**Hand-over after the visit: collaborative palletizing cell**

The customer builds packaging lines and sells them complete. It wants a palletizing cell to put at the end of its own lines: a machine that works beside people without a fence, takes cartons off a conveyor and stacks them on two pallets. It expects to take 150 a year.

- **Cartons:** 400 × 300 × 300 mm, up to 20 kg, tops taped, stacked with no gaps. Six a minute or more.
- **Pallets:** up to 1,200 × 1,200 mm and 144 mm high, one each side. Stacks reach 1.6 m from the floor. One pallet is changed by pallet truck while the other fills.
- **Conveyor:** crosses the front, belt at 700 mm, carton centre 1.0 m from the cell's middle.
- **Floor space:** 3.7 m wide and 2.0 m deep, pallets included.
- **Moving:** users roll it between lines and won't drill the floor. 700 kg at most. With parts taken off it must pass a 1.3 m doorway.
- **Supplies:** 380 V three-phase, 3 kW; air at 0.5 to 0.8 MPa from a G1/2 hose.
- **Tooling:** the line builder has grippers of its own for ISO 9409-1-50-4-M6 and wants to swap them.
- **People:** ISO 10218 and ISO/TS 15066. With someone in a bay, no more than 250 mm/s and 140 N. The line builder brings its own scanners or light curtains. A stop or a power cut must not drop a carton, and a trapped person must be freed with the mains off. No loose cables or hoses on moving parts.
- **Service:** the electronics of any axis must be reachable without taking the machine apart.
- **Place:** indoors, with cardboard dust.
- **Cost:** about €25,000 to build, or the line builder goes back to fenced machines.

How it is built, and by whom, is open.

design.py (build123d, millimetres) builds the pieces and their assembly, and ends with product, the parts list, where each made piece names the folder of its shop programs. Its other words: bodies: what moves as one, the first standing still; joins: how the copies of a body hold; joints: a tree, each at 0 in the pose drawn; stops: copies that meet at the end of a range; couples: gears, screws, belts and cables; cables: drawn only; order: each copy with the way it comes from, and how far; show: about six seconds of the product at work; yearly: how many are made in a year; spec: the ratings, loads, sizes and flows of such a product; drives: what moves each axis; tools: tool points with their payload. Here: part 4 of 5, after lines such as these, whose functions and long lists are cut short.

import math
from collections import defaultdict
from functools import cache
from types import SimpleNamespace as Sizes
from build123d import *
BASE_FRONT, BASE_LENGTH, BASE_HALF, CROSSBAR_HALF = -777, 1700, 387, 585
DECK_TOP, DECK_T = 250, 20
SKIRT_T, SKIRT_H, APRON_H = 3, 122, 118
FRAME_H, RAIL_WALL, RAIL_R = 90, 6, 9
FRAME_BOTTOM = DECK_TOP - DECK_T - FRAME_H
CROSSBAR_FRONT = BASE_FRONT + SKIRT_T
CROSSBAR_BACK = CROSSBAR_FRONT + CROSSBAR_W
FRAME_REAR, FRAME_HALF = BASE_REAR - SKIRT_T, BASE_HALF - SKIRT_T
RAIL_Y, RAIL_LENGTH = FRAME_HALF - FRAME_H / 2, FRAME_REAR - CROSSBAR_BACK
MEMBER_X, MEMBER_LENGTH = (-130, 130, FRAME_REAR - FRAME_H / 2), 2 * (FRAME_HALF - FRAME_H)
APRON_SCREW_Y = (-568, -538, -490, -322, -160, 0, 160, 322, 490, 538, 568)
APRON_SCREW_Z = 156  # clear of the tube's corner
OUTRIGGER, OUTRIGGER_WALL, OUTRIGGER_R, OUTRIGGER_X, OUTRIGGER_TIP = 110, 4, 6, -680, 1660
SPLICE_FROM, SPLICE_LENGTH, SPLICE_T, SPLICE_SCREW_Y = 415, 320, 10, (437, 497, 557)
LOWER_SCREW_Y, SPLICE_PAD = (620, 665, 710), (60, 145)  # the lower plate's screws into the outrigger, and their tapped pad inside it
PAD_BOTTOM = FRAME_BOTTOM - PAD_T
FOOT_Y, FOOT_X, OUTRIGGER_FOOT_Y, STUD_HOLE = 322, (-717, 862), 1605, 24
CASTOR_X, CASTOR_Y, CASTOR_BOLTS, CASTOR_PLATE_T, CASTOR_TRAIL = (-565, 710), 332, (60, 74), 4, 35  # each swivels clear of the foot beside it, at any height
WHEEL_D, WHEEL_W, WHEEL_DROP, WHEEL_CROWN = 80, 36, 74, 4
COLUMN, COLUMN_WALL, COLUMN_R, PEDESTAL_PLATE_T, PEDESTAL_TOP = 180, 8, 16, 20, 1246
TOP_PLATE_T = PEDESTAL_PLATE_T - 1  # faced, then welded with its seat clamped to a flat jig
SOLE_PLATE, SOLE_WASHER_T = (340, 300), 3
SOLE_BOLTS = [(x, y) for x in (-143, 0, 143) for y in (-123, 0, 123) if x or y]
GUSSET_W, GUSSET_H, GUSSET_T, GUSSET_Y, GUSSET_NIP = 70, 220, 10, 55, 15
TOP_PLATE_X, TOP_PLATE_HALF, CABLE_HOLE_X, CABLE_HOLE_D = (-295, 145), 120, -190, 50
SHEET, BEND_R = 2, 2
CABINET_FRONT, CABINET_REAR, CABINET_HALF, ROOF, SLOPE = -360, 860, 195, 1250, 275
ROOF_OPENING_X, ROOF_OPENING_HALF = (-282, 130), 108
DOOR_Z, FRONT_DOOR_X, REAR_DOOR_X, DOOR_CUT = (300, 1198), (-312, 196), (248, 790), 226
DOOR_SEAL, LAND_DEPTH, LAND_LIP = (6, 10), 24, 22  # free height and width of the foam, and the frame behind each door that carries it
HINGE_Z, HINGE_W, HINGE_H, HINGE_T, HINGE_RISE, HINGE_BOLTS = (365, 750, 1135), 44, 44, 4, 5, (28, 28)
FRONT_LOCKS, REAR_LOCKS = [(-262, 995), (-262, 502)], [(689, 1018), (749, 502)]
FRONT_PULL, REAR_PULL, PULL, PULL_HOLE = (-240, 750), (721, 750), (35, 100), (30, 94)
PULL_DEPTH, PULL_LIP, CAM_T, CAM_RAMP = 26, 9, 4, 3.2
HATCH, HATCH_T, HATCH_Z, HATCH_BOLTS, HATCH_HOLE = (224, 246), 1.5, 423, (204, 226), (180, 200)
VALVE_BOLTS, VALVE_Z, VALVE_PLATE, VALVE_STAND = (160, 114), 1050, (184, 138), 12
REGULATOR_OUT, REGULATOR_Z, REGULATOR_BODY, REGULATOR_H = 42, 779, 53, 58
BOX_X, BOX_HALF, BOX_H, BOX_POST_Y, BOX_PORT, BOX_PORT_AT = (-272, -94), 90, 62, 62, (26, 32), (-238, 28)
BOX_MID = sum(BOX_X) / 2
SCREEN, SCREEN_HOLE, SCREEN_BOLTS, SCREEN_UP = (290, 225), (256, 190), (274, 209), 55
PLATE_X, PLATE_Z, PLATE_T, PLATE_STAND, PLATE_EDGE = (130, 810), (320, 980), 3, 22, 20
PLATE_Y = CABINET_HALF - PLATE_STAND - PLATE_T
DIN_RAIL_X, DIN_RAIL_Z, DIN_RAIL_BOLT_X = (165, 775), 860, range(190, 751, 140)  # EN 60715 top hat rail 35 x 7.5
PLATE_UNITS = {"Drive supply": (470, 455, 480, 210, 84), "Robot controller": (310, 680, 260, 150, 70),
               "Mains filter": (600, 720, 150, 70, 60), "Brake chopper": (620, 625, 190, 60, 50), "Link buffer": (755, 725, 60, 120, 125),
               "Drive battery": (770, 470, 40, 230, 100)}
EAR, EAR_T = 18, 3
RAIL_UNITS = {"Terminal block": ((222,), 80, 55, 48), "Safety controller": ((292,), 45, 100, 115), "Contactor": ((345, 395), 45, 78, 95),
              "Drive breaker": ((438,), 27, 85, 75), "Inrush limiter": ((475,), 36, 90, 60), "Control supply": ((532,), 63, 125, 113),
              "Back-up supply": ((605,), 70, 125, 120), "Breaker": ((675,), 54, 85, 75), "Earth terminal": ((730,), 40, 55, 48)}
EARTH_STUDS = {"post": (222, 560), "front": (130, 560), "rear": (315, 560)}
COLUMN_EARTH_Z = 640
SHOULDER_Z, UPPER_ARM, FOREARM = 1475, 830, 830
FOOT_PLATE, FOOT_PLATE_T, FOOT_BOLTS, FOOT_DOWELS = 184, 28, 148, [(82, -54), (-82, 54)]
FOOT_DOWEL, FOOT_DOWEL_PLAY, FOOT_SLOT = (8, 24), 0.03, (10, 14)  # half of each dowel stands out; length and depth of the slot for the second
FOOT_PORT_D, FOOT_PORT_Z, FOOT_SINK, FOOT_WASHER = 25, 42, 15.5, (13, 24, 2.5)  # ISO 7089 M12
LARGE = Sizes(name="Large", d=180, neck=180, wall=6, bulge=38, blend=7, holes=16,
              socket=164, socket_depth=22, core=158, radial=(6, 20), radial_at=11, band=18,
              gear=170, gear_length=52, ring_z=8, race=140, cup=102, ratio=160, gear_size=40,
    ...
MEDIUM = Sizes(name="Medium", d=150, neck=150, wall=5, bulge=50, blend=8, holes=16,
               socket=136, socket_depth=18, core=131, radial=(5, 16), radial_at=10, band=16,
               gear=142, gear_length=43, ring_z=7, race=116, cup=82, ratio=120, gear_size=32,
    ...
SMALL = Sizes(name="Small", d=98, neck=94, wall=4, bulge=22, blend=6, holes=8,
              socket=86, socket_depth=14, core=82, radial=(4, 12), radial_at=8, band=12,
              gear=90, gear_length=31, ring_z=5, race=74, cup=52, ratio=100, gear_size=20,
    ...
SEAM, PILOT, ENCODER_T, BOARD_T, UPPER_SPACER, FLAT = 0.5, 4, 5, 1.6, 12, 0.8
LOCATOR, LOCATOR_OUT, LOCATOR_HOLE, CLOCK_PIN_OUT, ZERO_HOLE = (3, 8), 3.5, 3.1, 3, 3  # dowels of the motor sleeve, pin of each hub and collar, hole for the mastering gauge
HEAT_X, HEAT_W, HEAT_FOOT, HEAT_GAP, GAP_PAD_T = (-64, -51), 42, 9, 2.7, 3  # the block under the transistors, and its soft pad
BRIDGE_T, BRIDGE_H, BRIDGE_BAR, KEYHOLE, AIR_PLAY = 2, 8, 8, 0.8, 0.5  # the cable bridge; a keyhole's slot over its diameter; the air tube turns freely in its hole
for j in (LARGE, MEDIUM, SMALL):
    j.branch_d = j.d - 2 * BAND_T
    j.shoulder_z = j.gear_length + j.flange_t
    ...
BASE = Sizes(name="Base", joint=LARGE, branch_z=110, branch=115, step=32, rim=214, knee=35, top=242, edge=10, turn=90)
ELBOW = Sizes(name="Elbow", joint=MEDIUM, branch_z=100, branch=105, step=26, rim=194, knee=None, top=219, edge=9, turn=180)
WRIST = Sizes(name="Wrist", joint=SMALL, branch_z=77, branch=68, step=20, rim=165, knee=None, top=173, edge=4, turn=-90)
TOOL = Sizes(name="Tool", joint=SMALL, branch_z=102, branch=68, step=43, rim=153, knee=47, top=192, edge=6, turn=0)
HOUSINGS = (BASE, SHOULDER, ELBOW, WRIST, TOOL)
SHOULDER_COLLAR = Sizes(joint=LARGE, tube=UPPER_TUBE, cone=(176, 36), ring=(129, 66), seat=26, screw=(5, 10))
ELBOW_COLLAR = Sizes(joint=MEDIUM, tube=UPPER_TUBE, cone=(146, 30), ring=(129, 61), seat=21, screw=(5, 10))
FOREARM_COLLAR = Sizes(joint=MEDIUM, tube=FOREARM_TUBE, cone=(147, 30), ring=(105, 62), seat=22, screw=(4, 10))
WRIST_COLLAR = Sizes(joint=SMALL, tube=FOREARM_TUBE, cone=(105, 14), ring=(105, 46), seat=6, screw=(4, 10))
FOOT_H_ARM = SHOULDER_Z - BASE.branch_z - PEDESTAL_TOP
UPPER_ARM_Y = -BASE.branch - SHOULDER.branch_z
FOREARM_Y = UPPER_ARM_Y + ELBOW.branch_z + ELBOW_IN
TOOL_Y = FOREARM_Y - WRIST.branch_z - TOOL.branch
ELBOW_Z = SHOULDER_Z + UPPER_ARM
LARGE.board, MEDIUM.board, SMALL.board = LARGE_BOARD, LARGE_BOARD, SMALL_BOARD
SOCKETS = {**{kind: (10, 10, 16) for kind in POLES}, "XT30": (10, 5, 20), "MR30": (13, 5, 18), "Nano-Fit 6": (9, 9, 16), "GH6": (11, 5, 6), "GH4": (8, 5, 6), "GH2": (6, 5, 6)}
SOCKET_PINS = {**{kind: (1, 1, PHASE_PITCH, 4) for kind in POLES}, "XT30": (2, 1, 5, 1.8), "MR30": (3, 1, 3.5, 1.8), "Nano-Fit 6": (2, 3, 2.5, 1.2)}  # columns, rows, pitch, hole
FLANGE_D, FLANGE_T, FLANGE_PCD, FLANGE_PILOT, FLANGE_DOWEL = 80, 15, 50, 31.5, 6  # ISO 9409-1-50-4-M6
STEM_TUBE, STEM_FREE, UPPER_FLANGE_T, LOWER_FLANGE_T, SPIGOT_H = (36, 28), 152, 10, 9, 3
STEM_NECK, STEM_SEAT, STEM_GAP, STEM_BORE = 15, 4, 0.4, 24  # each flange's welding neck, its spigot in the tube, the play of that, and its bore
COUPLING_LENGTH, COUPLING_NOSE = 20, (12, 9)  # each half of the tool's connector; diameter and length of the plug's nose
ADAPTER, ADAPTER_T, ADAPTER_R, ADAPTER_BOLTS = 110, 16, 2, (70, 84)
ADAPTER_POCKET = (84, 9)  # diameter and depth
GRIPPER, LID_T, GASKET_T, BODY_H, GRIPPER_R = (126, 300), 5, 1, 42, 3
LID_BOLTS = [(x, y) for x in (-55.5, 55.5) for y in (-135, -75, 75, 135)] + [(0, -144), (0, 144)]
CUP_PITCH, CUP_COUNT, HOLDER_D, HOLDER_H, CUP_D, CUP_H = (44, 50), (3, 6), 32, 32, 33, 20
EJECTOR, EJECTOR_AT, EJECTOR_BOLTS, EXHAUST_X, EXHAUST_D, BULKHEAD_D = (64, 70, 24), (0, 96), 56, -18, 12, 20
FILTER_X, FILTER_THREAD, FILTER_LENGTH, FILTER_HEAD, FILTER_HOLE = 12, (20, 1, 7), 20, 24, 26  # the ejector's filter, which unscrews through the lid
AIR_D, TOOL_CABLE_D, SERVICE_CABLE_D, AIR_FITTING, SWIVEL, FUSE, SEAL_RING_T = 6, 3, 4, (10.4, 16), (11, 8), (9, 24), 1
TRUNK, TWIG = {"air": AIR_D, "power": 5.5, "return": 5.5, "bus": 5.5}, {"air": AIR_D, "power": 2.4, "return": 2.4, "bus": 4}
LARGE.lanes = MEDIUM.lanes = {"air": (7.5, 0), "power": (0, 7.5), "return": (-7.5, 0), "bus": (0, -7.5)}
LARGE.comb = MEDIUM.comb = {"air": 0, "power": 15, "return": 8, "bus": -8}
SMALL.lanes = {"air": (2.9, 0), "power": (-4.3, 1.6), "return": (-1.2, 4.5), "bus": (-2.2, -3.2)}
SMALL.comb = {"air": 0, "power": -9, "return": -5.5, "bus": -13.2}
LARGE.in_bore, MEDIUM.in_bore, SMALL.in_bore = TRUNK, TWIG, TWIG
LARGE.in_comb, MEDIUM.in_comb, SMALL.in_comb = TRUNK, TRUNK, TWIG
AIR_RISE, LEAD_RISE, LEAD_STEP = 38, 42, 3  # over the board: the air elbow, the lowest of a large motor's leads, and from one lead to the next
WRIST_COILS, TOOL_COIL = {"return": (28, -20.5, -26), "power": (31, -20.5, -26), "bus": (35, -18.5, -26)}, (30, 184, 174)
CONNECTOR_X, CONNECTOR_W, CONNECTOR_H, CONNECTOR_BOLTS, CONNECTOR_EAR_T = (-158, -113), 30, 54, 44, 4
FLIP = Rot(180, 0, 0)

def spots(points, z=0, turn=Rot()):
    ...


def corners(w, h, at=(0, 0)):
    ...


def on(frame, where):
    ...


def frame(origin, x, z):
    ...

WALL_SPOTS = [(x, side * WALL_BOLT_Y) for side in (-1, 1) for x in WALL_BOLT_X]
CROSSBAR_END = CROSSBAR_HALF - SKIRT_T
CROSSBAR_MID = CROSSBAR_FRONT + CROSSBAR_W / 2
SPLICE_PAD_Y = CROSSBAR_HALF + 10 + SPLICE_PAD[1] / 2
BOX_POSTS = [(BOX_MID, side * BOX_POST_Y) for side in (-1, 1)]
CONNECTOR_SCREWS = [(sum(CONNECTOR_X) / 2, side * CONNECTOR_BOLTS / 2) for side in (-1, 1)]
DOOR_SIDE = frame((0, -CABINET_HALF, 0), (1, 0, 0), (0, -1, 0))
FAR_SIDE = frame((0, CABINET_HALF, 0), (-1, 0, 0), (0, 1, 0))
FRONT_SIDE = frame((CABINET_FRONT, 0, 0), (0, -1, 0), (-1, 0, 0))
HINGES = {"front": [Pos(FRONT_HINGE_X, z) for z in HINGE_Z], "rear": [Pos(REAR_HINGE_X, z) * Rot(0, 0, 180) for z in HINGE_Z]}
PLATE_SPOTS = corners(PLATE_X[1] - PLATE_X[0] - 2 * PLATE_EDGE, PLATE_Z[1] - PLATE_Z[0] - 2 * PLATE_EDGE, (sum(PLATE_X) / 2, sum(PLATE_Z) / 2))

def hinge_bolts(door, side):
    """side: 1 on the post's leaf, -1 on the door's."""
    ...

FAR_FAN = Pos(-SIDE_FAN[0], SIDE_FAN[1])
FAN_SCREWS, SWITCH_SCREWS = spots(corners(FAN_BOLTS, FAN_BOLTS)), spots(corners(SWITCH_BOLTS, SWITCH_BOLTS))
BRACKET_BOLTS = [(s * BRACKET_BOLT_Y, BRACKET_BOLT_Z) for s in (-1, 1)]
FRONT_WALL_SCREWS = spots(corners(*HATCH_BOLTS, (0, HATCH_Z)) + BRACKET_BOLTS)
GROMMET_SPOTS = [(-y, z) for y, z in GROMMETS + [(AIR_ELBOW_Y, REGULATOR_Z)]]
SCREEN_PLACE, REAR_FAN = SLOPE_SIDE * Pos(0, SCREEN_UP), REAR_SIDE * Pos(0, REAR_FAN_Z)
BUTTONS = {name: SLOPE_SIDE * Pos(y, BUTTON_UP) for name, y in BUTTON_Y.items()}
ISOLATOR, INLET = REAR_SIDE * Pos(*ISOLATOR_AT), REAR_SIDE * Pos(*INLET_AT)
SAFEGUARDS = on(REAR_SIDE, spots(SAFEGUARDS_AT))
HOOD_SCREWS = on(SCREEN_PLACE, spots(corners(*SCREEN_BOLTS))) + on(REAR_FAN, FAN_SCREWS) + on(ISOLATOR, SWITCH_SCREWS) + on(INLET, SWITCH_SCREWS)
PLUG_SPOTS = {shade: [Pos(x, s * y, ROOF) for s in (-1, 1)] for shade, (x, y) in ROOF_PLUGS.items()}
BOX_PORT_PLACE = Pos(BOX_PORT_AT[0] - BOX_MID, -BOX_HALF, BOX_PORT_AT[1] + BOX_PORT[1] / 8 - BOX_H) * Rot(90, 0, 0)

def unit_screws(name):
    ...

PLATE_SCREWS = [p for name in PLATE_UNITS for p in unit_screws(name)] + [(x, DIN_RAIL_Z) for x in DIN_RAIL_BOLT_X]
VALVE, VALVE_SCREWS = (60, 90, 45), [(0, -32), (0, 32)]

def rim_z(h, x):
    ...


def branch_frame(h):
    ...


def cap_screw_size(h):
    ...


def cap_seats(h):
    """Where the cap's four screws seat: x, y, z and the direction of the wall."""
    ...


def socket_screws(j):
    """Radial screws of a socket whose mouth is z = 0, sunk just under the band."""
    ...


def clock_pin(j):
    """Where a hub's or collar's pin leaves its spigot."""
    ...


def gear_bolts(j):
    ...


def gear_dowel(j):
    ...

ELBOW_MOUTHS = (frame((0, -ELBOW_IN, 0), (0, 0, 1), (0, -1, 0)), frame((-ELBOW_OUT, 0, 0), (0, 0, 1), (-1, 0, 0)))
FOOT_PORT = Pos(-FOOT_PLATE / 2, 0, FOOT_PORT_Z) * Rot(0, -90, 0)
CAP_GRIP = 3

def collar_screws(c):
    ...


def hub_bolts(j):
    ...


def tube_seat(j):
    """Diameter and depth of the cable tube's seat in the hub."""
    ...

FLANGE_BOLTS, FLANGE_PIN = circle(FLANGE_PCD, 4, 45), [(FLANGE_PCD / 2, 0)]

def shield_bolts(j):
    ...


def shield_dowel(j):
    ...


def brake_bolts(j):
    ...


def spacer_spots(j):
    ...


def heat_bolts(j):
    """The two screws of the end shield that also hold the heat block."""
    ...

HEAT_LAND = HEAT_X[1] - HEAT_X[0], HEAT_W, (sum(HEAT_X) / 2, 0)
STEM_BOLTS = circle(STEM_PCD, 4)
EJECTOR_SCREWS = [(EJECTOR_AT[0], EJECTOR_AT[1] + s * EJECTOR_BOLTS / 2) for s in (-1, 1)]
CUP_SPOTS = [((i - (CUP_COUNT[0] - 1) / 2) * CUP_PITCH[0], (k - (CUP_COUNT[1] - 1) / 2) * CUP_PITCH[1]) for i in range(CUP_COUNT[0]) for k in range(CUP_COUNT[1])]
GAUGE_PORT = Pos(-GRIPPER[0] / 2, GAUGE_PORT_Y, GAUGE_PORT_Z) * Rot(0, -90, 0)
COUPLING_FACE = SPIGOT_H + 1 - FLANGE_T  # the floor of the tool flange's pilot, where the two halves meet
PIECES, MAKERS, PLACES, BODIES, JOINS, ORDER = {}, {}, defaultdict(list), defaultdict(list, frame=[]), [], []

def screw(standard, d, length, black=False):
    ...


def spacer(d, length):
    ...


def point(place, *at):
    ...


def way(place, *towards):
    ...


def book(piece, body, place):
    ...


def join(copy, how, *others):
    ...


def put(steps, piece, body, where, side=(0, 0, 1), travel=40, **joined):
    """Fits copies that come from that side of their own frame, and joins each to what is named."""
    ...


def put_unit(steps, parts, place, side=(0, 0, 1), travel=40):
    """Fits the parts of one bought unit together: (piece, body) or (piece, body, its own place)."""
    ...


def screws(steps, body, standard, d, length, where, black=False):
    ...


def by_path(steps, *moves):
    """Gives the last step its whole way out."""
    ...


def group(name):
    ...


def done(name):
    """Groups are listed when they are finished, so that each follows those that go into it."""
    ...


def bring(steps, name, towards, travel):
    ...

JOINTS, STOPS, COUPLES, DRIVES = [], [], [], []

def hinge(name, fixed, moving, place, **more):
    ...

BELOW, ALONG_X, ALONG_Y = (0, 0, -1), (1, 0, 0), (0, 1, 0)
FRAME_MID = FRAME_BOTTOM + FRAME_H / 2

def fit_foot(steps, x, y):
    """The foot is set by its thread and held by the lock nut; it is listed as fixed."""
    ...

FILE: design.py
def fit_base():
    steps = group("base")
    deck = put(steps, "Deck", "frame", Pos(0, 0, DECK_TOP - DECK_T))
    crossbar = put(steps, "Crossbar", "frame", frame((CROSSBAR_MID, CROSSBAR_END, FRAME_MID), ALONG_X, (0, -1, 0)), (0, -1, 0), weld=deck)
    rails = [put(steps, "Rail", "frame", frame((CROSSBAR_BACK, s * RAIL_Y, FRAME_MID), (0, -s, 0), ALONG_X), (0, s, 0), FRAME_H + 5, weld=[deck, crossbar]) for s in (-1, 1)]
    put(steps, "Cross member", "frame", [frame((x, MEMBER_LENGTH / 2, FRAME_MID), ALONG_X, (0, -1, 0)) for x in MEMBER_X], (0, -1, 0), FRAME_H + 5, weld=[deck, *rails])
    for s, rail in zip((-1, 1), rails):
        for x, tube in zip(FOOT_X, (crossbar, rail)):
            put(steps, "Foot pad", "frame", Pos(x, s * FOOT_Y, PAD_BOTTOM), BELOW, weld=tube)
        put(steps, "Castor pad", "frame", [Pos(x, s * CASTOR_Y, PAD_BOTTOM) for x in CASTOR_X], BELOW, weld=rail)
        put(steps, "Side skirt", "frame", frame((CROSSBAR_BACK + RAIL_LENGTH / 2, s * FRAME_HALF, DECK_TOP - SKIRT_H / 2), ALONG_X, (0, s, 0)), weld=[deck, rail])
        # The splice plates lie over this cap's seams, which are welded in a chamfer and dressed flush; drawn square
        put(steps, "Crossbar cap", "frame", frame((CROSSBAR_MID, s * CROSSBAR_END, (DECK_TOP + FRAME_BOTTOM) / 2), ALONG_X, (0, s, 0)), weld=[deck, crossbar])
    put(steps, "Rear skirt", "frame", frame((FRAME_REAR, 0, DECK_TOP - SKIRT_H / 2), ALONG_Y, ALONG_X), weld=[deck, *rails])
    apron = frame((CROSSBAR_FRONT, 0, DECK_TOP - APRON_H / 2), (0, -1, 0), (-1, 0, 0))
    put(steps, "Front apron", "frame", apron)
    screws(steps, "frame", "ISO7380", 4, 10, on(apron, spots([(y, APRON_SCREW_Z - DECK_TOP + APRON_H / 2) for y in APRON_SCREW_Y], SKIRT_T)), black=True)
    for k, (x, s) in enumerate([(x, s) for x in CASTOR_X for s in (-1, 1)], 1):
        place, axle = Pos(x, s * CASTOR_Y, PAD_BOTTOM) * Rot(0, 0, 180 if x > 0 else 0), Pos(0, CASTOR_TRAIL, -WHEEL_DROP) * Rot(0, 90, 0)
        put_unit(steps, [("Castor plate", "frame"), ("Castor fork", f"castor fork {k}"), ("Castor wheel", f"castor wheel {k}", axle)], place, BELOW)
        screws(steps, "frame", "ISO7380", 8, 14, on(place, spots(corners(*CASTOR_BOLTS), -CASTOR_PLATE_T, FLIP)))
        hinge(f"castor swivel {k}", "frame", f"castor fork {k}", place * Pos(0, 0, -15))
        hinge(f"castor roll {k}", f"castor fork {k}", f"castor wheel {k}", place * axle)
    for x in FOOT_X:
        for s in (-1, 1):
            fit_foot(steps, x, s * FOOT_Y)
    for s, name in ((-1, "near outrigger"), (1, "far outrigger")):
        own, side = group(name), Pos(OUTRIGGER_X, 0, DECK_TOP - OUTRIGGER / 2) * Rot(0, 0, 90 - 90 * s)
        tube = put(own, "Outrigger", "frame", side * Pos(0, CROSSBAR_HALF, 0) * Rot(90, 180, 0))
        put(own, "Outrigger cap", "frame", side * Pos(0, OUTRIGGER_TIP - SKIRT_T, 0) * Rot(-90, 0, 0), weld=tube)
        put(own, "Foot pad", "frame", Pos(OUTRIGGER_X, s * OUTRIGGER_FOOT_Y, PAD_BOTTOM), BELOW, weld=tube)
        put(own, "Splice pad", "frame", side * Pos(0, SPLICE_PAD_Y, OUTRIGGER_WALL - OUTRIGGER / 2), (0, -1, 0), SPLICE_PAD[1] + 15, weld=tube)
        upper, lower = (side * Rot(0, turn, 0) * Pos(0, 0, OUTRIGGER / 2) for turn in (0, 180))
        put(own, "Splice plate", "frame", upper, weld=tube)
        fit_foot(own, OUTRIGGER_X, s * OUTRIGGER_FOOT_Y)
        bring(steps, name, (0, 0, 1), 40)
        put(steps, "Lower splice plate", "frame", lower)
        for place, length, row in ((upper, 25, SPLICE_SCREW_Y), (lower, 20, SPLICE_SCREW_Y), (lower, 25, LOWER_SCREW_Y)):
            screws(steps, "frame", "ISO10642", 10, length, on(place, spots([(0, y) for y in row], SPLICE_T)), black=True)
    done("base")
    ORDER.append({"put": ["@base"]})


def fit_pedestal():
    steps, sole_top = group("pedestal"), DECK_TOP + PEDESTAL_PLATE_T
    sole = put(steps, "Sole plate", "frame", Pos(0, 0, DECK_TOP))
    column = put(steps, "Column", "frame", Pos(0, 0, sole_top), weld=sole)
    gussets = [Rot(0, 0, turn) * Pos(COLUMN / 2, s * GUSSET_Y + GUSSET_T / 2, sole_top) * Rot(90, 0, 0) for turn in (0, 180) for s in (-1, 1)]
    put(steps, "Gusset", "frame", gussets, ALONG_X, weld=[sole, column])
    top = put(steps, "Top plate", "frame", Pos(0, 0, PEDESTAL_TOP - TOP_PLATE_T), weld=column)
    fit_earth_stud(steps, "frame", "column", column)
    put(steps, "Foot dowel", "frame", spots(FOOT_DOWELS, PEDESTAL_TOP - FOOT_DOWEL[1] / 2), press=top)
    put(steps, "Roof seal", "frame", Pos(sum(ROOF_OPENING_X) / 2, 0, PEDESTAL_TOP), travel=10, glue=top)
    put(steps, "Cable entry", "frame", Pos(CABLE_HOLE_X, 0, PEDESTAL_TOP), travel=PEDESTAL_PLATE_T + 5, snap=top)
    bring(ORDER, "pedestal", (0, 0, 1), 40)
    for x, y in SOLE_BOLTS:
        way_out = (0, 0, 45), (0, 2 * y, 0) if y else (2 * x, 0, 0)
        put(ORDER, "Sole washer", "frame", Pos(x, y, sole_top))
        by_path(ORDER, *way_out)
        screws(ORDER, "frame", "ISO4762", 16, 40, Pos(x, y, sole_top + SOLE_WASHER_T))
        by_path(ORDER, *way_out)


PLATE = frame((0, PLATE_Y, 0), ALONG_X, (0, -1, 0))
VALVE_PLACE = FRONT_SIDE * Pos(0, VALVE_Z, -VALVE_STAND) * Rot(0, 180, 0)
REGULATOR = Pos(CABINET_FRONT - REGULATOR_OUT, 0, REGULATOR_Z)
BOX = Pos(BOX_MID, 0, PEDESTAL_TOP + BOX_H)
HATCH_PLACE = FRONT_SIDE * Pos(0, HATCH_Z, GASKET_T)
INSIDE = Pos(0, 0, -SHEET) * FLIP
# Each lock: its door, its place, and the way that its cam points
LOCKS = [("front", FRONT_LOCKS[0], 0), ("front", FRONT_LOCKS[1], 0), ("rear", REAR_LOCKS[0], 225), ("rear", REAR_LOCKS[1], 180)]


# Each earth stud, with z along it
STUDS = {**{name: DOOR_SIDE * Pos(*at) * INSIDE for name, at in EARTH_STUDS.items()}, "hatch": HATCH_PLACE * FLIP,
         "column": frame((COLUMN / 2, 0, COLUMN_EARTH_Z), ALONG_Y, ALONG_X)}


def fit_earth_stud(steps, body, name, sheet):
    put(steps, "Earth stud", body, STUDS[name], weld=sheet)
    for piece, height in (("Earth washer", 1.5), ("Earth nut", 2.2)):
        put(steps, piece, body, STUDS[name] * Pos(0, 0, height), travel=15)


def fit_wall(name, place, nuts, standoffs=None):
    """A wall gets its clinch nuts and stand-offs on the press, before it is welded in."""
    steps = group(name)
    wall = put(steps, name, "frame", place)
    put(steps, "Clinch nut", "frame", [place * p * INSIDE for p in nuts], travel=10, press=wall)
    if standoffs:
        put(steps, standoffs[0], "frame", on(place, spots(standoffs[1], 0, FLIP)), BELOW, press=wall)
    return steps, wall


def fit_cabinet():
    _, hood = fit_wall("Hood", Pos(), HOOD_SCREWS)
    _, far = fit_wall("Far wall", FAR_SIDE, on(FAR_FAN, FAN_SCREWS), ("Plate standoff", [(-x, z) for x, z in PLATE_SPOTS]))
    _, front = fit_wall("Front wall", FRONT_SIDE, FRONT_WALL_SCREWS, ("Valve standoff", corners(*VALVE_BOLTS, (0, VALVE_Z))))
    own, near = fit_wall("Door wall", DOOR_SIDE, hinge_bolts("front", 1) + hinge_bolts("rear", 1))
    lands = {name: put(own, f"{name.capitalize()} door land", "frame", DOOR_SIDE * Pos(0, 0, -LAND_DEPTH) * Rot(0, 180, 0), weld=near) for name in HINGES}
    fit_earth_stud(own, "frame", "post", near)

    steps = group("cabinet")
    for name, towards in (("Hood", (0, 0, 1)), ("Far wall", ALONG_Y), ("Door wall", (0, -1, 0)), ("Front wall", (-1, 0, 0))):
        bring(steps, name, towards, 60)
    join(hood, "weld", far, near)
    join(front, "weld", hood, far, near)
    seals = {name: put(steps, f"{name.capitalize()} door seal", "frame", DOOR_SIDE, travel=30, glue=land) for name, land in lands.items()}

    panel_steps = group("switchgear")
    sheet = put(panel_steps, "Mounting plate", "frame", PLATE)
    put(panel_steps, "Clinch nut", "frame", on(PLATE, spots(PLATE_SCREWS, -PLATE_T, FLIP)), travel=10, press=sheet)
    rail = put(panel_steps, "DIN rail", "frame", PLATE * Pos(0, DIN_RAIL_Z))
    screws(panel_steps, "frame", "ISO7380", 4, 8, on(PLATE, spots([(x, DIN_RAIL_Z) for x in DIN_RAIL_BOLT_X], 1)))
    for name, (x, z, *_) in PLATE_UNITS.items():
        put(panel_steps, name, "frame", PLATE * Pos(x, z))
        screws(panel_steps, "frame", "ISO7380", 4, 10, on(PLATE, spots(unit_screws(name), EAR_T)))
    for name, (xs, *_) in RAIL_UNITS.items():
        put(panel_steps, name, "frame", [PLATE * Pos(x, DIN_RAIL_Z) for x in xs], snap=rail)
    done("switchgear")
    steps.append({"put": ["@switchgear"], "path": [[0, -70, 0], [-60, 0, 0], [0, 0, -800]]})
    screws(steps, "frame", "ISO7380", 6, 12, on(PLATE, spots(PLATE_SPOTS)))
    own = group("valve")
    sheet = put(own, "Valve plate", "frame", VALVE_PLACE)
    put(own, "Clinch nut", "frame", on(VALVE_PLACE, spots(VALVE_SCREWS, 0, FLIP)), travel=10, press=sheet)
    put(own, "Dump valve", "frame", VALVE_PLACE * Pos(0, 0, PLATE_T), travel=50)
    screws(own, "frame", "ISO7380", 4, 12, on(VALVE_PLACE, spots(VALVE_SCREWS, PLATE_T + 6)))
    bring(steps, "valve", ALONG_X, 40)
    by_path(steps, (40, 0, 0), (0, 0, -VALVE_Z))
    screws(steps, "frame", "ISO7380", 4, 12, on(VALVE_PLACE, spots(corners(*VALVE_BOLTS), PLATE_T)))
    by_path(steps, (60, 0, 0), (0, 0, -VALVE_Z))
    for name, place, holes in (("Touch panel", SCREEN_PLACE, spots(corners(*SCREEN_BOLTS))), ("Filter fan", REAR_FAN, FAN_SCREWS), ("Filter fan", FAR_SIDE * FAR_FAN, FAN_SCREWS),
                               ("Isolator", ISOLATOR, SWITCH_SCREWS), ("Mains inlet", INLET, SWITCH_SCREWS)):
        put(steps, name, "frame", place, travel=60)
        screws(steps, "frame", "ISO7380", 4, 10, on(place * Pos(0, 0, 4), holes))
    for name, place in [*BUTTONS.items(), *(("Safeguard socket", place) for place in SAFEGUARDS)]:
        put(steps, name, "frame", place, travel=50)
        put(steps, "Panel nut", "frame", place * INSIDE)
        by_path(steps, way(place, 0, 0, -46), (-100, 0, 0), (0, -place.position.Y, 0), (0, 0, -place.position.Z))
    for piece, where in (("Blind grommet", GROMMET_SPOTS[:-1]), ("Grommet", GROMMET_SPOTS[-1:])):
        put(steps, piece, "frame", on(FRONT_SIDE, spots(where)), travel=8, snap=front)
    for shade, where in PLUG_SPOTS.items():
        put(steps, f"{shade.capitalize()} roof plug", "frame", where, travel=12, snap=hood)
    put_unit(steps, [("Regulator", "frame"), ("Filter bowl", "frame", Pos(0, 0, -REGULATOR_H / 2)), ("Regulator bracket", "frame")], REGULATOR, (-1, 0, 0))
    screws(steps, "frame", "ISO7380", 4, 8, on(FRONT_SIDE, spots(BRACKET_BOLTS, SHEET)), black=True)
    bring(ORDER, "cabinet", (0, 0, 1), PEDESTAL_TOP - DECK_TOP + 30)
    for x, y in WALL_SPOTS:
        screws(ORDER, "frame", "ISO4762", 8, 16, Pos(x, y, DECK_TOP + SHEET))
        doorway = FRONT_DOOR_X[0] + 60 if x < 0 else sum(REAR_DOOR_X) / 2
        by_path(ORDER, (0, 0, 19), (doorway - x, 0, 0), (0, -CABINET_HALF / 2 - y, 0), (0, 0, 80), (0, -CABINET_HALF, 0))

    for name, pull in (("front", Pos(*FRONT_PULL)), ("rear", Pos(*REAR_PULL) * Rot(0, 0, 180))):
        body = f"{name} door"
        own = group(body)
        leaf = put(own, body.capitalize(), body, DOOR_SIDE)
        fit_earth_stud(own, body, name, leaf)
        put(own, "Clinch nut", body, [DOOR_SIDE * p * INSIDE for p in hinge_bolts(name, -1)], travel=10, press=leaf)
        put(own, "Door pull", body, DOOR_SIDE * pull, travel=PULL_DEPTH + 4, snap=leaf)
        leaves = [put_unit(own, [("Hinge post leaf", "frame"), ("Hinge door leaf", body)], DOOR_SIDE * place) for place in HINGES[name]]
        screws(own, body, "ISO10642", 4, 10, [DOOR_SIDE * p * Pos(0, 0, HINGE_T) for p in hinge_bolts(name, -1)])
        mine = [(k, DOOR_SIDE * Pos(*at) * Rot(0, 0, turn)) for k, (owner, at, turn) in enumerate(LOCKS, 1) if owner == name]
        for k, place in mine:
            pair = put_unit(own, [("Lock body", body), ("Lock spindle", f"lock {k}")], place)
            put(own, "Panel nut", body, place * INSIDE, travel=26)
            hinge(f"lock {k}", body, f"lock {k}", place, range=[0, 90], holds_by=pair)
        bring(ORDER, body, (0, -1, 0), 50)
        screws(ORDER, "frame", "ISO10642", 4, 10, [DOOR_SIDE * p * Pos(0, 0, HINGE_T) for p in hinge_bolts(name, 1)])
        # The cams go on at the bench, turned open. The doors are drawn locked, so the order brings them through the hatch
        for k, place in mine:
            to_hatch = [(0, 35, 0), (0, 0, HATCH_Z - place.position.Z), (CABINET_FRONT + 70 - place.position.X, 0, 0), (0, 135, 0), (-140, 0, 0)]
            put(ORDER, "Lock cam", f"lock {k}", place)
            by_path(ORDER, *to_hatch)
            screws(ORDER, f"lock {k}", "ISO7380", 6, 10, place * Pos(0, 0, -LAND_DEPTH - CAM_T) * FLIP)
            by_path(ORDER, *to_hatch)
        hinge(body, "frame", body, DOOR_SIDE * HINGES[name][1] * Pos(0, 0, HINGE_RISE) * Rot(-90, 0, 0), range=[0, 90], after={f"lock {k}": 90 for k, _ in mine})
        STOPS.extend([{"joint": body, "at": 90, "between": leaves[1][::-1]}, {"joint": body, "at": 0, "between": [leaf, seals[name]]}])
    put(ORDER, "Hatch gasket", "frame", FRONT_SIDE * Pos(0, HATCH_Z), travel=10)
    own = group("hatch")
    fit_earth_stud(own, "frame", "hatch", put(own, "Hatch cover", "frame", HATCH_PLACE))
    bring(ORDER, "hatch", (-1, 0, 0), 40)
    screws(ORDER, "frame", "ISO7380", 4, 8, on(HATCH_PLACE, spots(corners(*HATCH_BOLTS), HATCH_T)), black=True)


# Each joint's frame: z runs from its output to its cap, x along its branch
SEATS = {"Base": frame((0, 0, SHOULDER_Z - BASE.branch_z), (0, -1, 0), (0, 0, 1)),
         "Shoulder": frame((0, -BASE.branch, SHOULDER_Z), (0, 0, 1), (0, -1, 0)),
         "Elbow": frame((0, UPPER_ARM_Y + ELBOW.branch_z, ELBOW_Z), (0, 0, -1), (0, -1, 0)),
         "Wrist": frame((-FOREARM, FOREARM_Y - WRIST.branch_z, ELBOW_Z), ALONG_X, ALONG_Y),
         "Tool": frame((-FOREARM, TOOL_Y, ELBOW_Z - TOOL.branch_z), ALONG_Y, (0, 0, 1))}
FUSE_PLACE = SEATS["Elbow"] * Pos(*MEDIUM.lanes["power"], MEDIUM.board_z + BOARD_T)  # in the lead that leaves J3's board for the wrist
# The bodies that carry each joint's housing and its output
LINKS = {"Base": ("turret", "frame"), "Shoulder": ("upper arm", "turret"), "Elbow": ("upper arm", "forearm"), "Wrist": ("forearm", "wrist"), "Tool": ("wrist", "hand")}
# Axis: name, the body before and after it, direction, range, rated and peak N m, degrees a second.
# Rated and peak are the reducer's limits for average and for repeated torque. With 20 kg and the tool down, J2 holds 570 N m over the far corner of a 1,200 pallet
# and 610 level at full reach, where the controller lets it pass but not dwell; J3 holds 250. A pallet's far bottom corner takes J2 to 104 degrees.
# The controller keeps the gripper off the arm and the arm off the cabinet. It moves a carton at 1.5 m/s and 2.5 m/s2 at most, stops included: 20 kg in a carton 300 high
# then pull an outer cup with 25 N of the 51 that it holds. Should a fault close J1's brake at full reach, its 322 N m and the gear's drag give 4.4 m/s2, and 41 N at most.
AXES = {"Base": ("J1 base", "frame", "turret", (0, 0, 1), (-180, 180), 586, 841, 115),
        "Shoulder": ("J2 shoulder", "turret", "upper arm", (0, -1, 0), (-175, 175), 586, 841, 115),
        "Elbow": ("J3 elbow", "upper arm", "forearm", (0, -1, 0), (-240, 60), 281, 459, 120),
        "Wrist": ("J4 wrist", "forearm", "wrist", (0, -1, 0), (-180, 180), 64, 107, 234),
        "Tool": ("J5 tool", "wrist", "hand", (0, 0, 1), (-180, 180), 64, 107, 234)}


def fit_clock_pin(steps, j, body, place, spigot):
    put(steps, f"{j.name} clocking pin", body, place * clock_pin(j) * Pos(0, 0, CLOCK_PIN_OUT - 2 * j.radial[0]), travel=2 * j.radial[0], press=spigot)


def fit_encoder_ring(steps, j, use, body, place, seat_x):
    """seat_x: where the set screw's tip bears."""
    put(steps, f"{j.name} {use} encoder ring", body, place, travel=20)
    put(steps, screw("ISO4026", *j.ring_screw), body, place * Pos(seat_x + j.ring_screw[1], 0, ENCODER_T / 2) * Rot(0, 90, 0), travel=13)


def fit_joint(h):
    """Builds one joint aside, as a group of its name. Its ISO 4762 screws are grade 12.9; every screw in the arm and the gripper, but those of the caps, is set with threadlocker."""
    j, seat, (case, output), rotor = h.joint, SEATS[h.name], LINKS[h.name], f"{h.name.lower()} rotor"
    n, at = j.name, lambda z: seat * Pos(0, 0, z)

    steps = group(rotor)
    shaft = put(steps, f"{n} rotor shaft", rotor, seat)
    magnets = put(steps, f"{n} rotor", rotor, at(j.stack_z), BELOW, j.stack_z + j.stack + 3, glue=shaft)
    rings = [(f"{n} bearing inner ring", rotor), (f"{n} bearing outer ring", case)]
    front = put_unit(steps, rings, at(j.front_bearing_z), BELOW, j.wall_z + 3)
    rear = put_unit(steps, rings, at(j.rear_bearing_z), travel=j.reader_z - j.rear_bearing_z + 2)
    join(shaft, "press", front[0], rear[0])

    steps = group(f"{h.name} drive")
    sleeve = put(steps, f"{n} motor sleeve", case, seat)
    sunk = LOCATOR_OUT - LOCATOR[1]
    put(steps, "Sleeve dowel", case, on(seat, spots(gear_dowel(j), j.shoulder_z + sunk) + spots(shield_dowel(j), j.sleeve_end + sunk)), travel=LOCATOR[1], press=sleeve)
    # Bonded in a jig that sets its lead square to the dowels
    stator = put(steps, f"{n} stator", case, at(j.stack_z), travel=j.sleeve_end - j.wall_z + 2, glue=sleeve)
    bring(steps, rotor, way(seat, 0, 0, 1), j.sleeve_end + 5)
    put(steps, f"{n} shaft seal", case, at(j.gear_length + 1) * FLIP, travel=j.gear_length + 5, press=sleeve)
    put(steps, f"{n} wave spring", case, at(j.rear_bearing_z + j.bearing[2]), travel=50)
    shield = put(steps, f"{n} end shield", case, seat, travel=50, press=sleeve)
    put(steps, f"{n} lead sleeve", case, seat * Pos(0, j.lead_r, j.rear_bearing_z), travel=20, glue=shield)
    screws(steps, case, "ISO4762", *j.shield_screw, on(seat, spots([p for p in shield_bolts(j) if p not in heat_bolts(j)], j.brake_z)))
    brake = "Base brake" if h is BASE else f"{n} brake"
    put_unit(steps, [(brake, case), (f"{brake} disc", rotor), (f"{brake} hub", rotor)], at(j.brake_z), travel=j.brake_length + 14)
    screws(steps, case, "ISO4762", *j.brake_screw, on(seat, spots(brake_bolts(j), j.brake_z + j.brake_length)))
    fit_encoder_ring(steps, j, "motor", rotor, at(j.motor_ring_z), j.seat / 2 - FLAT)
    put(steps, f"{n} flange O-ring", case, at(j.gear_length - 0.4 * j.flange_oring[1]), BELOW, j.gear_length + 3)
    gear = put_unit(steps, [(f"{n} flexspline", case), (f"{n} circular spline", output), (f"{n} wave generator", rotor)], seat, BELOW, j.gear_length + 3)
    join(gear[0], "press", sleeve)
    join(gear[2], "press", shaft)
    put(steps, f"{n} circlip", rotor, at(j.circlip_z), BELOW, 20, snap=shaft)

    steps, turned = group(f"{h.name} output"), seat * Rot(0, 0, h.turn)
    flange_copy = put(steps, "Tool flange" if h is TOOL else f"{n} hub", output, turned)
    if h is not TOOL:
        fit_clock_pin(steps, j, output, turned, flange_copy)
    put(steps, f"{n} hub seal", output, seat, travel=10, press=flange_copy)
    tube = put(steps, f"{n} cable tube", output, seat, travel=25, press=flange_copy)
    if j is SMALL:
        put(steps, f"{h.name} liner", output, seat, travel=j.board_z + 15, press=tube)
    if h is TOOL:
        put(steps, "Tool socket", output, at(COUPLING_FACE), BELOW, COUPLING_LENGTH + 6, press=tube)

    b, steps = j.board, group(f"{h.name} board")
    board = put(steps, f"{b.name} drive board", case, at(j.board_z))
    for kind, x, y in b.sockets.values():
        put(steps, f"Socket {kind}", case, at(j.board_z) * Pos(x, y, BOARD_T), travel=10, solder=board)

    steps = group(h.name)
    put(steps, f"{h.name} housing", case, seat)
    bring(steps, f"{h.name} drive", way(seat, 0, 0, -1), j.reader_z + 2)
    screws(steps, case, "ISO4762", *j.gear_screw, on(seat, spots(gear_bolts(j), j.ring_z, FLIP)))
    put(steps, f"{n} O-ring", output, at(0.4 * j.oring[1]), BELOW, 10)
    bring(steps, f"{h.name} output", way(seat, 0, 0, -1), j.board_z)
    screws(steps, output, "ISO4762", *j.out_screw, on(seat, spots(hub_bolts(j), -j.out_grip, FLIP)))
    if heat_bolts(j):
        sink = put(steps, f"{n} heat block", case, at(j.brake_z), travel=h.rim - j.brake_z + 2)
        screws(steps, case, "ISO4762", j.shield_screw[0], j.shield_screw[1] + HEAT_FOOT, on(seat, spots(heat_bolts(j), j.brake_z + HEAT_FOOT)))
        put(steps, "Gap pad", case, seat * Pos(*HEAT_LAND[2], j.board_z - HEAT_GAP), travel=50, glue=sink)
    put(steps, spacer(3, j.reader_z - j.brake_z), case, on(seat, spots(spacer_spots(j), j.brake_z)), travel=10)
    put(steps, f"{n} encoder reader", case, at(j.reader_z), travel=h.rim - j.reader_z)
    fit_encoder_ring(steps, j, "output", output, at(j.output_ring_z), tube_seat(j)[0] / 2)
    put(steps, spacer(3, UPPER_SPACER), case, on(seat, spots(spacer_spots(j), j.reader_z + BOARD_T)), travel=10)
    bring(steps, f"{h.name} board", way(seat, 0, 0, 1), h.rim - j.board_z + 2)
    screws(steps, case, "ISO4762", 3, 8, on(seat, spots(spacer_spots(j)[:2], j.board_z + BOARD_T)))

    name, before, after, axis, limits, rated, peak, speed = AXES[h.name]
    JOINTS.append({"name": name, "type": "hinge", "on": before, "moves": after, "at": point(seat, 0, 0, j.gear_length / 2), "axis": list(axis), "range": list(limits)})
    hinge(rotor, case, rotor, at(j.stack_z))
    sense = (1 if output == after else -1) * round(Vector(axis).dot(Vector(way(seat, 0, 0, 1))))
    COUPLES.append({"follows": rotor, "drive": name, "ratio": sense * (j.ratio + 1), "between": [gear[2], gear[1]], "unit": True})
    DRIVES.append({"joint": name, "by": [stator, magnets], "rated": rated, "peak": peak, "speed": speed, "brake": True})


def close_joint(steps, h):
    """When the links on both sides are on, and their leads threaded and plugged: the bridge is clipped round the leads and screwed down, and the cap goes on.
    The cap's screws have a nylon patch (DIN 267-28) and go in dry, since threadlocker cracks ABS."""
    j, seat, case, d, name = h.joint, SEATS[h.name], LINKS[h.name][0], cap_screw_size(h), f"{h.name.lower()} air swivel"
    own, elbow, depth = group(f"{h.name} bridge"), seat * Pos(*j.lanes["air"], j.board_z + AIR_RISE), h.top - round(rim_z(h, -j.d))
    bridge = put(own, f"{j.name} cable bridge", case, seat * Pos(0, 0, j.board_z + BOARD_T))
    if h is ELBOW:
        put(own, "Wrist fuse", case, FUSE_PLACE, travel=AIR_RISE + 5, press=bridge)
    join(put_unit(own, [("Air elbow", case), ("Air swivel", name)], elbow, travel=25)[0], "snap", bridge)
    hinge(name, case, name, elbow * Pos(0, 0, SWIVEL[1] - AIR_FITTING[1]))
    bring(steps, f"{h.name} bridge", way(seat, 0, 0, 1), h.rim - j.board_z + 2)
    screws(steps, case, "ISO4762", 3, 10, on(seat, spots(spacer_spots(j)[2:], j.board_z + BOARD_T + BRIDGE_T)))
    put(steps, f"{h.name} cap seal", case, seat, travel=10, glue=f"{h.name} housing-1")
    put(steps, f"{h.name} cap", case, seat, travel=depth)
    put(steps, screw("ISO4762", d, 4 * d if d == 4 else 10, True), case, [seat * Pos(x, y, z + CAP_GRIP) for x, y, z, _ in cap_seats(h)], travel=depth + 15)


def close_socket(steps, j, mouth, body, casting):
    screws(steps, body, "ISO10642", *j.radial, on(mouth, socket_screws(j)))
    band = book(f"{j.name} seam band", body, mouth)
    join(band, "glue", casting)
    steps.append({"put": [band], "in_place": "wound"})


def fit_tube(name, body, start, first, end, last):
    """A tube with its two collars, bonded with gap-filling epoxy in a jig that lines the collars up, and screwed; each collar is (name, sizes)."""
    steps = group(name)
    tube = put(steps, name, body, start * Pos(0, 0, first[1].seat))
    for place, (piece, c) in ((start, first), (end, last)):
        fit_clock_pin(steps, c.joint, body, place, put(steps, piece, body, place, BELOW, 45, glue=tube))
        screws(steps, body, "ISO10642", *c.screw, on(place, collar_screws(c)), black=True)


FOREARM_ELBOW = Pos(0, FOREARM_Y, ELBOW_Z)

def fit_arm():
    for h in HOUSINGS:
        fit_joint(h)
    mouth = {h.name: SEATS[h.name] * branch_frame(h) for h in HOUSINGS}
    elbow_in, elbow_out = on(FOREARM_ELBOW, ELBOW_MOUTHS)
    fit_tube("Upper arm tube", "upper arm", mouth["Shoulder"], ("Shoulder collar", SHOULDER_COLLAR), mouth["Elbow"], ("Elbow collar", ELBOW_COLLAR))
    fit_tube("Forearm tube", "forearm", elbow_out, ("Forearm collar", FOREARM_COLLAR), mouth["Wrist"], ("Wrist collar", WRIST_COLLAR))
    steps = group("arm")
    bring(steps, "Base", (0, 0, 1), 10)
    for name, towards, j, place, body, casting in (("Shoulder", (0, -1, 0), LARGE, mouth["Base"], "turret", "Base housing-1"),
                                                   ("Upper arm tube", (0, 0, 1), LARGE, mouth["Shoulder"], "upper arm", "Shoulder housing-1"),
                                                   ("Elbow", (0, 0, 1), MEDIUM, mouth["Elbow"], "upper arm", "Elbow housing-1"),
                                                   ("Forearm elbow", ALONG_Y, MEDIUM, elbow_in, "forearm", "Forearm elbow-1"),
                                                   ("Forearm tube", (-1, 0, 0), MEDIUM, elbow_out, "forearm", "Forearm elbow-1"),
                                                   ("Wrist", (-1, 0, 0), SMALL, mouth["Wrist"], "forearm", "Wrist housing-1"),
                                                   ("Tool", (0, -1, 0), SMALL, mouth["Tool"], "wrist", "Tool housing-1")):
        if name == "Forearm elbow":
            put(steps, name, body, FOREARM_ELBOW, towards, 30)
        else:
            bring(steps, name, towards, 30)
        close_socket(steps, j, place, body, casting)
    for h in HOUSINGS[1:]:
        close_joint(steps, h)
    foot = Pos(0, 0, PEDESTAL_TOP)
    put(ORDER, "Port bush", "frame", foot * FOOT_PORT, travel=20, press=put(ORDER, "Arm foot", "frame", foot))
    washers = on(foot, spots(corners(FOOT_BOLTS, FOOT_BOLTS), FOOT_PLATE_T - FOOT_SINK))
    put(ORDER, "Foot washer", "frame", washers, travel=FOOT_H_ARM)
    screws(ORDER, "frame", "ISO4762", 12, 35, [place * Pos(0, 0, FOOT_WASHER[2]) for place in washers])
    bring(ORDER, "arm", (0, 0, 1), 30)
    close_socket(ORDER, LARGE, SEATS["Base"], "frame", "Arm foot-1")
    put(ORDER, "Arm connector", "frame", foot, travel=10)
    by_path(ORDER, (0, 0, 10), (-100, 0, 0))
    screws(ORDER, "frame", "ISO7380", 4, 12, on(foot, spots(CONNECTOR_SCREWS, CONNECTOR_EAR_T)))
    # The connector's leads go in by their board plugs, one at a time through the port bush and up J1's bore
    close_joint(ORDER, BASE)
    put(ORDER, spacer(4, BOX_H - SHEET), "frame", spots(BOX_POSTS, PEDESTAL_TOP), travel=12)
    steps = group("roof box")
    box = put(steps, "Roof box", "frame", BOX)
    put(steps, "Service port", "frame", BOX * BOX_PORT_PLACE, travel=25, snap=box)
    bring(ORDER, "roof box", (0, 0, 1), BOX_H + 3)
    screws(ORDER, "frame", "ISO7380", 4, 8, spots(BOX_POSTS, PEDESTAL_TOP + BOX_H), black=True)


FLANGE_FACE = SEATS["Tool"] * Pos(0, 0, -FLANGE_T)
STEM_FOOT = Pos(-FOREARM, TOOL_Y, ELBOW_Z - TOOL.branch_z - FLANGE_T - UPPER_FLANGE_T - STEM_FREE - LOWER_FLANGE_T)
LID = STEM_FOOT * Pos(0, 0, -ADAPTER_T - LID_T)
EJECTOR_PLACE = LID * Pos(*EJECTOR_AT, -GASKET_T)
CUP_FACE = LID * Pos(0, 0, -GASKET_T - BODY_H)


def fit_gripper():
    """The gripper with its stem is built and leak-tested aside, and is changed by the four screws at the tool flange."""
    steps = group("stem")
    tube = put(steps, "Stem tube", "hand", STEM_FOOT * Pos(0, 0, LOWER_FLANGE_T + STEM_NECK))
    upper = put(steps, "Upper stem flange", "hand", FLANGE_FACE, travel=12, weld=tube)
    put(steps, "Lower stem flange", "hand", STEM_FOOT, BELOW, 12, weld=tube)
    tool = group("gripper")
    bring(tool, "stem", BELOW, 15)
    put(tool, "Tool plug", "hand", SEATS["Tool"] * Pos(0, 0, COUPLING_FACE), travel=COUPLING_LENGTH + 3, press=upper)
    put(tool, "Adapter", "hand", STEM_FOOT * Pos(0, 0, -ADAPTER_T), BELOW, 10)
    screws(tool, "hand", "ISO4762", 6, 16, on(STEM_FOOT, spots(STEM_BOLTS, ADAPTER_POCKET[1] - ADAPTER_T, FLIP)))
    steps = group("gripper lid")
    lid = put(steps, "Gripper lid", "hand", LID)
    put(steps, "Bulkhead seal", "hand", LID, travel=12, snap=lid)
    for piece in ("Ejector gasket", "Ejector"):
        put(steps, piece, "hand", EJECTOR_PLACE, BELOW, 15)
    screws(steps, "hand", "ISO10642", 4, 12, on(LID, spots(EJECTOR_SCREWS, LID_T)))
    bring(tool, "gripper lid", BELOW, 10)
    put(tool, "Sealing ring M6", "hand", on(LID, spots(corners(*ADAPTER_BOLTS), 0, FLIP)), travel=10)
    screws(tool, "hand", "ISO4762", 6, 20, on(LID, spots(corners(*ADAPTER_BOLTS), -SEAL_RING_T, FLIP)))
    steps = group("gripper body")
    body = put(steps, "Gripper body", "hand", CUP_FACE)
    for place in on(CUP_FACE, spots(CUP_SPOTS)):
        holder = put(steps, "Cup holder", "hand", place, BELOW, 10)
        put(steps, "Suction cup", "hand", place * Pos(0, 0, -HOLDER_H), BELOW, 10, snap=holder)
    put(steps, "Sealing ring M5", "hand", CUP_FACE * GAUGE_PORT, travel=10)
    screws(steps, "hand", "ISO7380", 5, 8, [CUP_FACE * GAUGE_PORT * Pos(0, 0, SEAL_RING_T)])
    put(steps, "Gripper gasket", "hand", CUP_FACE * Pos(0, 0, BODY_H), travel=10)
    bring(tool, "gripper body", BELOW, 30)
    screws(tool, "hand", "ISO10642", 4, 12, on(LID, spots(LID_BOLTS, LID_T)))
    put(ORDER, "Flange dowel", "hand", on(FLANGE_FACE, spots(FLANGE_PIN, -6)), BELOW, 10, press="Tool flange-1")
    bring(ORDER, "gripper", BELOW, 20)
    # A hex key reaches these beside the stem, and so does a straight ball-end driver that leans 17 degrees past the gripper's side
    for x, y in FLANGE_BOLTS:
        screws(ORDER, "hand", "ISO4762", 6, 12, FLANGE_FACE * Pos(x, y, 6 - UPPER_FLANGE_T) * FLIP)
        by_path(ORDER, (0, 0, -22), way(FLANGE_FACE, 2 * x, 2 * y, 0))
    put(ORDER, "Vacuum filter", "hand", EJECTOR_PLACE * Pos(FILTER_X, 0), travel=FILTER_LENGTH + 10)


# ---------------------------------------------------------------- cables and air tube
CABLES = []
COLOURS = {"power": "orange rubber", "return": "dark blue rubber", "bus": "violet rubber", "air": "blue plastic", "mains": "black rubber", "signal": "grey rubber", "earth": "green rubber"}


def leg(body, place, *points):
    return [(body, (place * Pos(*p)).position) for p in points]


def cable(kind, d, route):
    """A route of (body, corner), each rounded to three diameters or more, and of (body, point, heading) along a coil.
    In the arm the bus's cores lie loose in a braid, free to twist; the bundle is drawn as one cable."""
    through, radius = [], 3 * d + 0.2
    for k, (body, p, *along) in enumerate(route):
        come = (p - route[k - 1][1]).normalized() if k else None
        go = (route[k + 1][1] - p).normalized() if k + 1 < len(route) else None
        turn = math.radians(come.get_angle(go)) if come is not None and go is not None else 0
        if along or turn < 0.12:
            longer = come if go is None or k and (p - route[k - 1][1]).length > (route[k + 1][1] - p).length else go
            ends = [(p, along[0] if along else longer)]
        else:
            run = radius * math.tan(turn / 2)
            ends = [(p - come * run, come), (p + go * run, go)]
        for q, heading in ends:
            if not through or (q - Vector(through[-1][1])).length > 1:
                through.append([body, [round(v, 2) for v in q], [round(v, 4) for v in heading]])
    CABLES.append({"d": d, "finish": COLOURS[kind], "through": through})


def coil(body, seat, start, d, sizes, end_angle):
    """From a corner near a joint's axis outwards, and then clockwise round it to that angle."""
    (radius, z0, z1), angle = sizes, math.degrees(math.atan2(start[1], start[0])) % 360
    inner = math.hypot(*start) + 3 * d + 0.2
    bend = (radius ** 2 - inner ** 2) / (2 * radius)
    first = angle - math.degrees(math.atan2(bend, inner))
    count = round((first - end_angle) / 45)
    places = [Rot(0, 0, angle) * Pos(inner, -bend, z0) * Rot(0, 0, -turn) * Pos(0, bend) for turn in (0, 45, 90)]
    places += [Rot(0, 0, first + (end_angle - first) * k / count) * Pos(radius, 0, z0 + (z1 - z0) * k / count) * Rot(0, 0, -90) for k in range(count + 1)]
    return leg(body, seat, (*start, z0)) + [(body, (seat * place).position, Vector(way(seat * place, 1, 0, 0))) for place in places]


def plug(j, use, d, across=0, rise=0):
    """The top of a socket, and the corner above it."""
    kind, x, y = j.board.sockets[use]
    z = j.board_z + BOARD_T + SOCKETS[kind][2]
    return (x + across, y, z), (x + across, y, z + 3 * d + 1.5 + rise)


def end_plug(j, side, kind, sizes):
    """side: shaft or branch. On the large board each core has a socket of its own; on the small one the two share an XT30."""
    if j is SMALL and kind != "bus":
        half = SOCKET_PINS["XT30"][2] / 2
        return plug(j, f"{side} power", sizes[kind], *((half, 0) if kind == "power" else (-half, LEAD_STEP)))
    return plug(j, f"{side} {kind}", sizes[kind], rise=2 * LEAD_STEP * (sizes is TWIG and j is MEDIUM))


def lean(j, kind):
    """Over the boss a lead leans away from the air elbow in the wrist; in the larger joints it goes straight up."""
    x, y = j.lanes[kind]
    return x - 4.5 * (j is SMALL), y


def through_shaft(h, kind, sizes, flip=1):
    """From the output's side through the bore and the bridge's boss, to the board or, for air, to its swivel."""
    j, seat, (case, output) = h.joint, SEATS[h.name], LINKS[h.name]
    x, y = j.lanes[kind]
    start = leg(output, seat, (x, flip * y, COUPLING_FACE + COUPLING_LENGTH if h is TOOL else 4))
    if kind == "air":
        return start + leg(f"{h.name.lower()} air swivel", seat, (x, y, j.board_z + AIR_RISE - AIR_FITTING[1]))
    grip = leg(case, seat, (x, flip * y, j.board_z - 2), (x, flip * y, j.board_z + BOARD_T + BRIDGE_H + 1.5))[:1 + (j is SMALL)]
    if h is TOOL:
        end, above = plug(j, "tool", TOOL_CABLE_D)
        radius, _, low = TOOL_COIL
        return start + grip + coil(case, seat, (2.7 * x, 2.7 * y), TOOL_CABLE_D, TOOL_COIL, -480) + leg(case, seat, (-radius, -radius / math.sqrt(3), low), (*above[:2], low), end)
    end, above = end_plug(j, "shaft", kind, sizes)
    u, v = lean(j, kind)
    return start + grip + leg(case, seat, (u, flip * v, above[2]), above, end)


def through_branch(h, kind):
    """From the board, or for air from its elbow, down through the comb beside the motor and into the branch."""
    j, seat, case = h.joint, SEATS[h.name], LINKS[h.name][0]
    x, y, top = j.lanes[kind][0], j.comb[kind], j.board_z + AIR_RISE
    start = [(x + AIR_FITTING[1], y, top)] if kind == "air" else end_plug(j, "branch", kind, j.in_comb)
    low = h.branch_z - WRIST_COILS[kind][0] if h is TOOL and kind != "air" else min(h.branch_z + x, j.board_z - 3 * j.in_comb[kind])
    return leg(case, seat, *start, (j.down_x, y, start[-1][2]), (j.down_x, y, low))


def terminal(name, across=0, up=0, copy=0):
    """A terminal on a unit's face."""
    if name in PLATE_UNITS:
        x, z, w, h, depth = PLATE_UNITS[name]
    else:
        (xs, w, h, depth), z = RAIL_UNITS[name], DIN_RAIL_Z
        x, depth = xs[copy], depth * (0.7 if up else 1)
    return x + across * w, z + up * 0.38 * h, depth


def from_unit(at, level):
    return leg("frame", PLATE, at, (*at[:2], level))


def jumper(kind, d, a, b, level):
    cable(kind, d, from_unit(a, level) + from_unit(b, level)[::-1])


def behind(place, depth, d, x=0, y=0):
    """The back of a unit in a wall, and the corner behind it."""
    return leg("frame", place, (x, y, -depth), (x, y, -depth - 6 * d - 8))
